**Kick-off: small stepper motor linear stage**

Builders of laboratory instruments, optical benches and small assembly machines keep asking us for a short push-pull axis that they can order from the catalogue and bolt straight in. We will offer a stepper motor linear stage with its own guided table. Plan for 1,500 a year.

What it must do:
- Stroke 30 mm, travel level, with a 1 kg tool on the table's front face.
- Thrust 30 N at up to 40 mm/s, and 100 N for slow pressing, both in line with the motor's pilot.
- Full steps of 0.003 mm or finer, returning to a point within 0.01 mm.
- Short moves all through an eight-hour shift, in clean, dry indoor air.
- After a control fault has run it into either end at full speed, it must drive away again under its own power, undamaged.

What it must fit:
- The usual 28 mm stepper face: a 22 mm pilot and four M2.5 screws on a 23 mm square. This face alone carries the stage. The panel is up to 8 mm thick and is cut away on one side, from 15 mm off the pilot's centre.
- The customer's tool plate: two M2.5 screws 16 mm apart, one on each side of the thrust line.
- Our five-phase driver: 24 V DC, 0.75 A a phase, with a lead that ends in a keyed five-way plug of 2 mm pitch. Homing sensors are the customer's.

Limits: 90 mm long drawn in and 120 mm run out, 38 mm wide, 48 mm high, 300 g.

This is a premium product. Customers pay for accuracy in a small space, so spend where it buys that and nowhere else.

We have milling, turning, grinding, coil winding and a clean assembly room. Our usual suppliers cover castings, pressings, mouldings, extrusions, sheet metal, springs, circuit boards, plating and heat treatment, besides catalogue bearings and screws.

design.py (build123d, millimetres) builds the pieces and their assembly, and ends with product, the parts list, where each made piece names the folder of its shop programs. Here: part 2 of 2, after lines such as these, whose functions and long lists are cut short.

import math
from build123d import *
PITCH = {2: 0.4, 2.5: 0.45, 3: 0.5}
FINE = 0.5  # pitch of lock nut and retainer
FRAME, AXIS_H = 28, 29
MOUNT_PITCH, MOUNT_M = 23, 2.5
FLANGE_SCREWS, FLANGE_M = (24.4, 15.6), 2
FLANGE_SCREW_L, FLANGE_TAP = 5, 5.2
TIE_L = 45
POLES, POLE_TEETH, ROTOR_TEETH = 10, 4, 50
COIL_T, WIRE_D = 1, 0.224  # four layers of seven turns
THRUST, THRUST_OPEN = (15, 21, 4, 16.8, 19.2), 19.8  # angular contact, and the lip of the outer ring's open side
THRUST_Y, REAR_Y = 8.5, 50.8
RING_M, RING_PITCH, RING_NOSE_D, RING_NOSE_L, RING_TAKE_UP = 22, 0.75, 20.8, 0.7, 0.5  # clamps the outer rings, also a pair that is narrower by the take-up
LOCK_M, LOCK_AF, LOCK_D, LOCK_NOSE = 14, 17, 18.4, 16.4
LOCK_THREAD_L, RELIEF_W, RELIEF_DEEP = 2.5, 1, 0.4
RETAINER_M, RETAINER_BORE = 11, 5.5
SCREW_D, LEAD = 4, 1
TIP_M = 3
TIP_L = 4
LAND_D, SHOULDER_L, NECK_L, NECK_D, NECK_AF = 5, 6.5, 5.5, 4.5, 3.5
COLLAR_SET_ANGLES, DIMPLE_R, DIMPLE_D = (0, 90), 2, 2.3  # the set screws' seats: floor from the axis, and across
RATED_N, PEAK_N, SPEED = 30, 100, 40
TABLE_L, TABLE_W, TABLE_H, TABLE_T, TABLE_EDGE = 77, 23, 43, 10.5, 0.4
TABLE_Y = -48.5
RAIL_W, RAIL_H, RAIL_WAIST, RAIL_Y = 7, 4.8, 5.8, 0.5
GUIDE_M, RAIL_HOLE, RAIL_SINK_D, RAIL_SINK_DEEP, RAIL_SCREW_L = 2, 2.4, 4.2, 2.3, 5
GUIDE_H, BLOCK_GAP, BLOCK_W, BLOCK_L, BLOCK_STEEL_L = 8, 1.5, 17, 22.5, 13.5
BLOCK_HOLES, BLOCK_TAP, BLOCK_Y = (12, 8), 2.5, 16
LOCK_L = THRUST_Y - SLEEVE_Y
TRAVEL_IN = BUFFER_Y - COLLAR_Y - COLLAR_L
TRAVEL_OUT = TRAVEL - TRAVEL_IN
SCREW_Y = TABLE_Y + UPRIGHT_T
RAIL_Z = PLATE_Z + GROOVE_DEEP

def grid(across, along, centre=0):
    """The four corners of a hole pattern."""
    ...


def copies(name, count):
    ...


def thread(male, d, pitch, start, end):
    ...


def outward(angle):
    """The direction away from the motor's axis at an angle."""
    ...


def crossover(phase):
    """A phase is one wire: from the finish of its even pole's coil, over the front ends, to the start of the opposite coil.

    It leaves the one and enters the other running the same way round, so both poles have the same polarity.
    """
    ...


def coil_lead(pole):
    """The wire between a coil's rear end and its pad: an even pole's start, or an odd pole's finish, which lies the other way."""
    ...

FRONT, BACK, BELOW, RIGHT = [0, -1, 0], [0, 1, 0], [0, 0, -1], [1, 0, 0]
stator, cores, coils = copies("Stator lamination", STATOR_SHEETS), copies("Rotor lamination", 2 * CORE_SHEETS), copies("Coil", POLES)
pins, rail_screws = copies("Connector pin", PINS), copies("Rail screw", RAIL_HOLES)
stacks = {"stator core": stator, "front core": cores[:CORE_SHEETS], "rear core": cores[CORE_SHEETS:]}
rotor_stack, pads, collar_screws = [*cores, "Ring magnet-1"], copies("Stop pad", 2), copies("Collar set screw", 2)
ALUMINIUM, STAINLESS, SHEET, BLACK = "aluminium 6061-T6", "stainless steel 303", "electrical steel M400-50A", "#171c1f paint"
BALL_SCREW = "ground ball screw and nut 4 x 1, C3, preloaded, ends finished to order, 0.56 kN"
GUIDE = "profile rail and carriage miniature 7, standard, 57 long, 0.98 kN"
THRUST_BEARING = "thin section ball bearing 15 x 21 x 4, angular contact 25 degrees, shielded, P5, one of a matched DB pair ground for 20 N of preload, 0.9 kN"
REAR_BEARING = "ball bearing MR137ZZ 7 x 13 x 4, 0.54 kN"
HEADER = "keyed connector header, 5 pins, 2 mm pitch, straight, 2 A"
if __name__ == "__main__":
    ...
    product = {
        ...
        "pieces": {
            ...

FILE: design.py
            "Motor bracket": {"folder": "motor_bracket", "material": ALUMINIUM, "finish": BLACK},
            "Rear cap": {"folder": "rear_cap", "material": ALUMINIUM, "finish": BLACK},
            "Stator lamination": {"folder": "stator_lamination", "material": SHEET, "finish": "blackened steel"},
            "Rotor lamination": {"folder": "rotor_lamination", "material": SHEET, "finish": "steel"},
            "Coil former": {"folder": "coil_former", "material": "PA6", "finish": "white plastic"},
            "Winding board": {"folder": "winding_board", "material": "FR4", "finish": "green"},
            "Connector cover": {"folder": "connector_cover", "material": "PA6", "finish": "black plastic"},
            "Rotor sleeve": {"folder": "rotor_sleeve", "material": STAINLESS, "finish": "stainless steel", "threads": [
                thread(True, LOCK_M, FINE, (0, 0, 0), (0, 0, LOCK_THREAD_L)), thread(False, RETAINER_M, FINE, (0, 0, 0), (0, 0, LOCK_L))]},
            "Lock nut": {"folder": "lock_nut", "material": STAINLESS, "finish": "stainless steel", "threads": [thread(False, LOCK_M, FINE, (0, 0, 0), (0, 0, LOCK_L))]},
            "Nut retainer": {"folder": "nut_retainer", "material": STAINLESS, "finish": "stainless steel", "threads": [thread(True, RETAINER_M, FINE, (0, 0, 0), (0, 0, LOCK_L))]},
            "Bearing ring": {"folder": "bearing_ring", "material": STAINLESS, "finish": "stainless steel", "threads": [thread(True, RING_M, RING_PITCH, (0, 0, 0), (0, 0, LOCK_L - RING_NOSE_L))]},
            "Stop collar": {"folder": "stop_collar", "material": STAINLESS, "finish": "stainless steel"},
            "Stop pad": {"folder": "stop_pad", "material": "TPU", "finish": "black rubber"},
            "Buffer washer": {"bought": "urethane washer 10 x 5.5 x 2, 90 Shore A", "material": "TPU", "finish": "#767c7a rubber", "grams": 0.13},
            "Coil": {"bought": "enamelled copper wire 0.224, 28 turns wound on the pole, 0.55 ohm, 0.75 A", "material": "copper", "finish": "copper", "grams": 0.44},
            "Ring magnet": {"bought": "ring magnet 14.5 x 9 x 1.5, neodymium N42SH, oriented along, supplied unmagnetised", "material": "neodymium", "finish": "nickel", "grams": 1.1},
            "Ball screw": {"bought": BALL_SCREW, "material": "bearing steel", "finish": "bright steel", "grams": 6.8, "threads": [
                thread(True, TIP_M, PITCH[TIP_M], (0, 0, 0), (0, 0, -TIP_L))]},
            "Ball nut": {"bought": BALL_SCREW, "material": "bearing steel", "finish": "grey steel", "grams": 6.2},
            "Guide rail": {"bought": GUIDE, "material": "bearing steel", "finish": "ground steel", "grams": 12.5},
            "Guide block": {"bought": GUIDE, "material": "bearing steel", "finish": "blackened steel", "grams": 10, "threads": [
                thread(False, GUIDE_M, PITCH[GUIDE_M], (x, y, GUIDE_H), (x, y, GUIDE_H - BLOCK_TAP)) for x, y in grid(*BLOCK_HOLES)]},
            "Thrust bearing outer ring": {"bought": THRUST_BEARING, "material": "bearing steel", "finish": "bright steel", "grams": 2.2},
            "Thrust bearing inner ring": {"bought": THRUST_BEARING, "material": "bearing steel", "finish": "bright steel", "grams": 1.2},
            "Rear bearing outer ring": {"bought": REAR_BEARING, "material": "bearing steel", "finish": "bright steel", "grams": 1.4},
            "Rear bearing inner ring": {"bought": REAR_BEARING, "material": "bearing steel", "finish": "bright steel", "grams": 0.6},
            "Wave washer": {"bought": "wave spring washer 12.6 x 10.4 x 0.12, 3 turns crest to crest, free height 3.7, 6 N", "material": "spring steel", "finish": "bright steel", "grams": 0.11, "flexible": True},
            "Connector shell": {"bought": HEADER, "material": "PA6", "finish": "#eee6d2 plastic", "grams": 0.25},
            "Connector pin": {"bought": HEADER, "material": "brass", "finish": "tin", "grams": 0.013},
            "Flange screw": {"bought": "cross-head pan screw JCIS 10-70 M2x5", "material": "steel", "finish": "nickel", "threads": [
                thread(True, FLANGE_M, PITCH[FLANGE_M], (0, 0, 0), (0, 0, -FLANGE_SCREW_L))]},
            "Tie screw": {"bought": "cross-head pan screw JIS B 1111 M2.5x45", "material": "steel", "finish": "blackened steel", "threads": [
                thread(True, MOUNT_M, PITCH[MOUNT_M], (0, 0, -TIE_L * 2 / 3), (0, 0, -TIE_L))]},
            "Plate screw": {"bought": "ISO7380 M2.5x5"},
            "Rail screw": {"bought": "ISO4762 M2x5"},
            "Block screw": {"bought": "ISO4762 M2x4"},
            "Nut set screw": {"bought": "ISO4026 M2x2.5"},
            "Collar set screw": {"bought": "ISO4026 M3x3"},
            "Tip nut": {"bought": "ISO4032 M3", "finish": "stainless steel"},
            "Dowel": {"bought": "ISO2338 2x6"},
        },
        "bodies": {
            "motor": ["Bearing housing-1"],
            "rotor": ["Rotor sleeve-1", *rotor_stack, "Lock nut-1", "Ball nut-1", "Nut retainer-1", "Nut set screw-1", *copies("Thrust bearing inner ring", 2), "Rear bearing inner ring-1"],
            "table": ["Table-1", "Guide block-1", *copies("Block screw", 4), "Ball screw-1", "Stop collar-1", *collar_screws, "Tip nut-1"],
        },
        "joins": [
            *[[a, b, "press"] for sheets in stacks.values() for a, b in zip(sheets, sheets[1:])],  # stud in pit
            ["Coil former-1", stator[0], "glue"], ["Coil former-2", stator[-1], "glue"],
            *[[c, f, "glue"] for c in coils for f in copies("Coil former", 2)],  # impregnated after winding
            ["Winding board-1", "Coil former-2", "glue"],
            *[[p, "Winding board-1", "solder"] for p in pins],
            *[[p, "Connector shell-1", "press"] for p in pins],
            *[[s, "Rotor sleeve-1", "glue"] for s in rotor_stack],  # a toothed jig holds the two cores half a pitch apart while the bond cures
            ["Rear bearing inner ring-1", "Rotor sleeve-1", "press"],
            ["Buffer washer-1", "Flange-1", "glue"], *[[p, "Guide plate-1", "glue"] for p in pads],
            ["Dowel-1", "Motor bracket-1", "press"],  # m6 in H7, both at their nominal size
            # Every thread but the host's has a locking compound, which is not listed as a join
        ],
        "joints": [
            {"name": "stroke", "type": "slide", "on": "motor", "moves": "table", "at": [0, BLOCK_Y, RAIL_Z - RAIL_H / 2], "axis": FRONT, "range": [-TRAVEL_IN, TRAVEL_OUT]},
            {"name": "rotor", "type": "hinge", "on": "motor", "moves": "rotor", "at": [0, THRUST_Y + THRUST[2], AXIS_H], "axis": FRONT},
        ],
        "stops": [
            {"joint": "stroke", "at": -TRAVEL_IN, "between": ["Stop collar-1", "Buffer washer-1"]},
            {"joint": "stroke", "at": TRAVEL_OUT, "between": ["Table-1", "Stop pad-1"]},
        ],
        "couples": [{"follows": "rotor", "drive": "stroke", "ratio": -360 / LEAD, "between": ["Ball nut-1", "Ball screw-1"], "unit": True}],
        # The motor holds about 33 mN m and pulls out at 26 when slow. Drag takes 7, which leaves 100 N at the table; 30 N asks 5.3.
        "drives": [{"joint": "stroke", "by": ["Coil-1", "Ring magnet-1"], "rated": RATED_N, "peak": PEAK_N, "speed": SPEED, "brake": False}],
        "tools": [{"on": "Table-1", "at": [0, TABLE_Y, AXIS_H], "payload_kg": 1}],
        # Supply: one rail, from the host's five-phase chopper driver on 24 V DC, 0.75 A a phase and 1.5 A a pin at most.
        # Motor: the driver's lead plugs into the connector; the board joins the five phases, each two opposite coils
        # in series aiding (1.1 ohm), into a pentagon, whose corners are pins 1 to 5 in order. The coils' ends are soldered into its pads.
        # There is no brake, encoder, sensor or fan. The host's driver limits the current, and its stop button cuts the driver.
        "cables": [
            *[{"d": WIRE_D, "finish": "copper", "through": coil_lead(k)} for k in range(POLES)],
            *[{"d": WIRE_D, "finish": "copper", "through": crossover(k)} for k in range(POLES // 2)],
        ],
        "order": [
            # The dies do these three: each blank is pressed onto the one before, and a stack leaves the press as one core
            *[{"group": name, "steps": [{"put": sheets[:1]}, *[{"put": [s], "from": BACK, "travel": 3} for s in sheets[1:]]]} for name, sheets in stacks.items()],
            {"group": "bare rotor", "steps": [  # its teeth are then ground true to the journals and washed, with the magnet still unmagnetised
                {"put": ["Rotor sleeve-1"]},
                *[{"put": [s], "from": BACK, "travel": 25} for s in ("@front core", "Ring magnet-1", "@rear core")]]},
            {"group": "rotor", "steps": [
                {"put": ["@bare rotor"]},
                {"put": ["Rear bearing inner ring-1", "Rear bearing outer ring-1"], "from": BACK, "travel": 8},
                *[{"put": [f"Thrust bearing inner ring-{k}", f"Thrust bearing outer ring-{k}"], "from": FRONT, "travel": 15} for k in (2, 1)],
                {"put": ["Lock nut-1"], "from": FRONT, "travel": 6}]},
            {"group": "board", "steps": [
                {"put": ["Winding board-1"]},
                {"put": ["Connector shell-1", *pins], "from": FRONT, "travel": 5}]},
            {"group": "stator", "steps": [
                {"put": ["@stator core"]},  # blackened, and its bore ground true to its corners
                {"put": ["Coil former-1"], "from": FRONT, "travel": 12},
                {"put": ["Coil former-2"], "from": BACK, "travel": 12},
                {"put": coils, "in_place": "wound"},
                {"put": ["@board"], "from": BACK, "travel": 10}]},
            {"group": "cap", "steps": [
                {"put": ["Rear cap-1"]},
                {"put": ["Connector cover-1"], "from": FRONT, "travel": 10},
                {"put": ["Wave washer-1"], "from": FRONT, "travel": 12}]},
            {"group": "bracket", "steps": [
                {"put": ["Motor bracket-1"]},
                {"put": ["Dowel-1"], "from": FRONT, "travel": 6}]},
            {"group": "flange", "steps": [
                {"put": ["Flange-1"]},
                {"put": ["Buffer washer-1"], "from": FRONT, "travel": 8}]},
            {"group": "plate", "steps": [
                {"put": ["Guide plate-1"]},
                {"put": pads, "from": BELOW, "travel": 6}]},
            {"put": ["Bearing housing-1"]},
            {"put": ["@rotor"], "from": FRONT, "travel": 62},
            {"put": ["Bearing ring-1"], "from": FRONT, "travel": 10},
            {"put": ["Ball screw-1", "Ball nut-1"], "from": FRONT, "travel": 28},
            {"put": ["Nut retainer-1"], "from": FRONT, "travel": 58},
            {"put": ["Nut set screw-1"], "from": RIGHT, "travel": 12},
            {"put": ["@flange"], "from": FRONT, "travel": 58},
            {"put": copies("Flange screw", 4), "from": FRONT, "travel": 8},
            {"put": ["@bracket"], "from": BACK, "travel": 48},
            {"put": ["@stator"], "from": BACK, "travel": 30},  # over a 0.05 foil round the rotor, which is drawn out once the fingers have centred it
            {"put": ["@cap"], "from": BACK, "travel": 12},
            {"put": copies("Tie screw", 4), "from": BACK, "travel": 50},  # the closed motor is then magnetised in a coil
            {"put": ["@plate"], "from": BELOW, "travel": 8},
            {"put": copies("Plate screw", 4), "from": BELOW, "travel": 10},
            {"put": ["Guide rail-1", "Guide block-1"], "from": BELOW, "travel": 10},
            {"put": rail_screws[2:], "from": BELOW, "travel": 10},
            {"put": rail_screws[:2], "from": BELOW, "travel": 10, "aside": {"Guide block-1": [0, TRAVEL_IN, 0]}},
            {"put": ["Stop collar-1"], "from": FRONT, "travel": 25},
            *[{"put": [s], "from": outward(a), "travel": 6} for s, a in zip(collar_screws, COLLAR_SET_ANGLES)],
            # The table slides over the screw's tip with its tail low, so that the horns pass under the pads, and swings up onto the block
            {"put": ["Table-1"], "turn": {"at": [0, SCREW_Y, AXIS_H + LAND_D / 2], "axis": RIGHT, "angle": -3}, "from": FRONT, "travel": 85},
            {"put": copies("Block screw", 4), "from": BELOW, "travel": 8},
            # The tip nut goes on loose. It is tightened last, with the table run in to the buffer, where the ball nut centres the tip
            {"put": ["Tip nut-1"], "from": FRONT, "travel": 8},
        ],
        "show": [
            {"move": {"stroke": 0.5 - TRAVEL_IN}, "seconds": 1.5},
            {"move": {"stroke": 10.5 - TRAVEL_IN}, "seconds": 1},
            {"move": {"stroke": 20.5 - TRAVEL_IN}, "seconds": 1},
            {"move": {"stroke": TRAVEL_OUT - 0.5}, "seconds": 1},
            {"move": {"stroke": -15}, "seconds": 0.8},
            {"move": {"stroke": 0}, "seconds": 0.8},
        ],
        "carries": [{"on": ["Table-1"], "newtons": 10}],
        "stands": False,
        "mounted": ["Flange-1", "Bearing housing-1"],
        "spec": {
            "grams": 250,
            "size": [None, None, TABLE_H],
            "volts": 24,
            "watts": 4.2,  # 2.5 in the copper, 1.2 at the table, and an estimate for iron and drag
            "mates": [["Bearing housing-1", "holes 23"]],
            "loads": [{"on": "Table-1", "newtons": PEAK_N, "way": way, "at": [0, TABLE_Y, AXIS_H]} for way in (BACK, FRONT)],
        },
    }
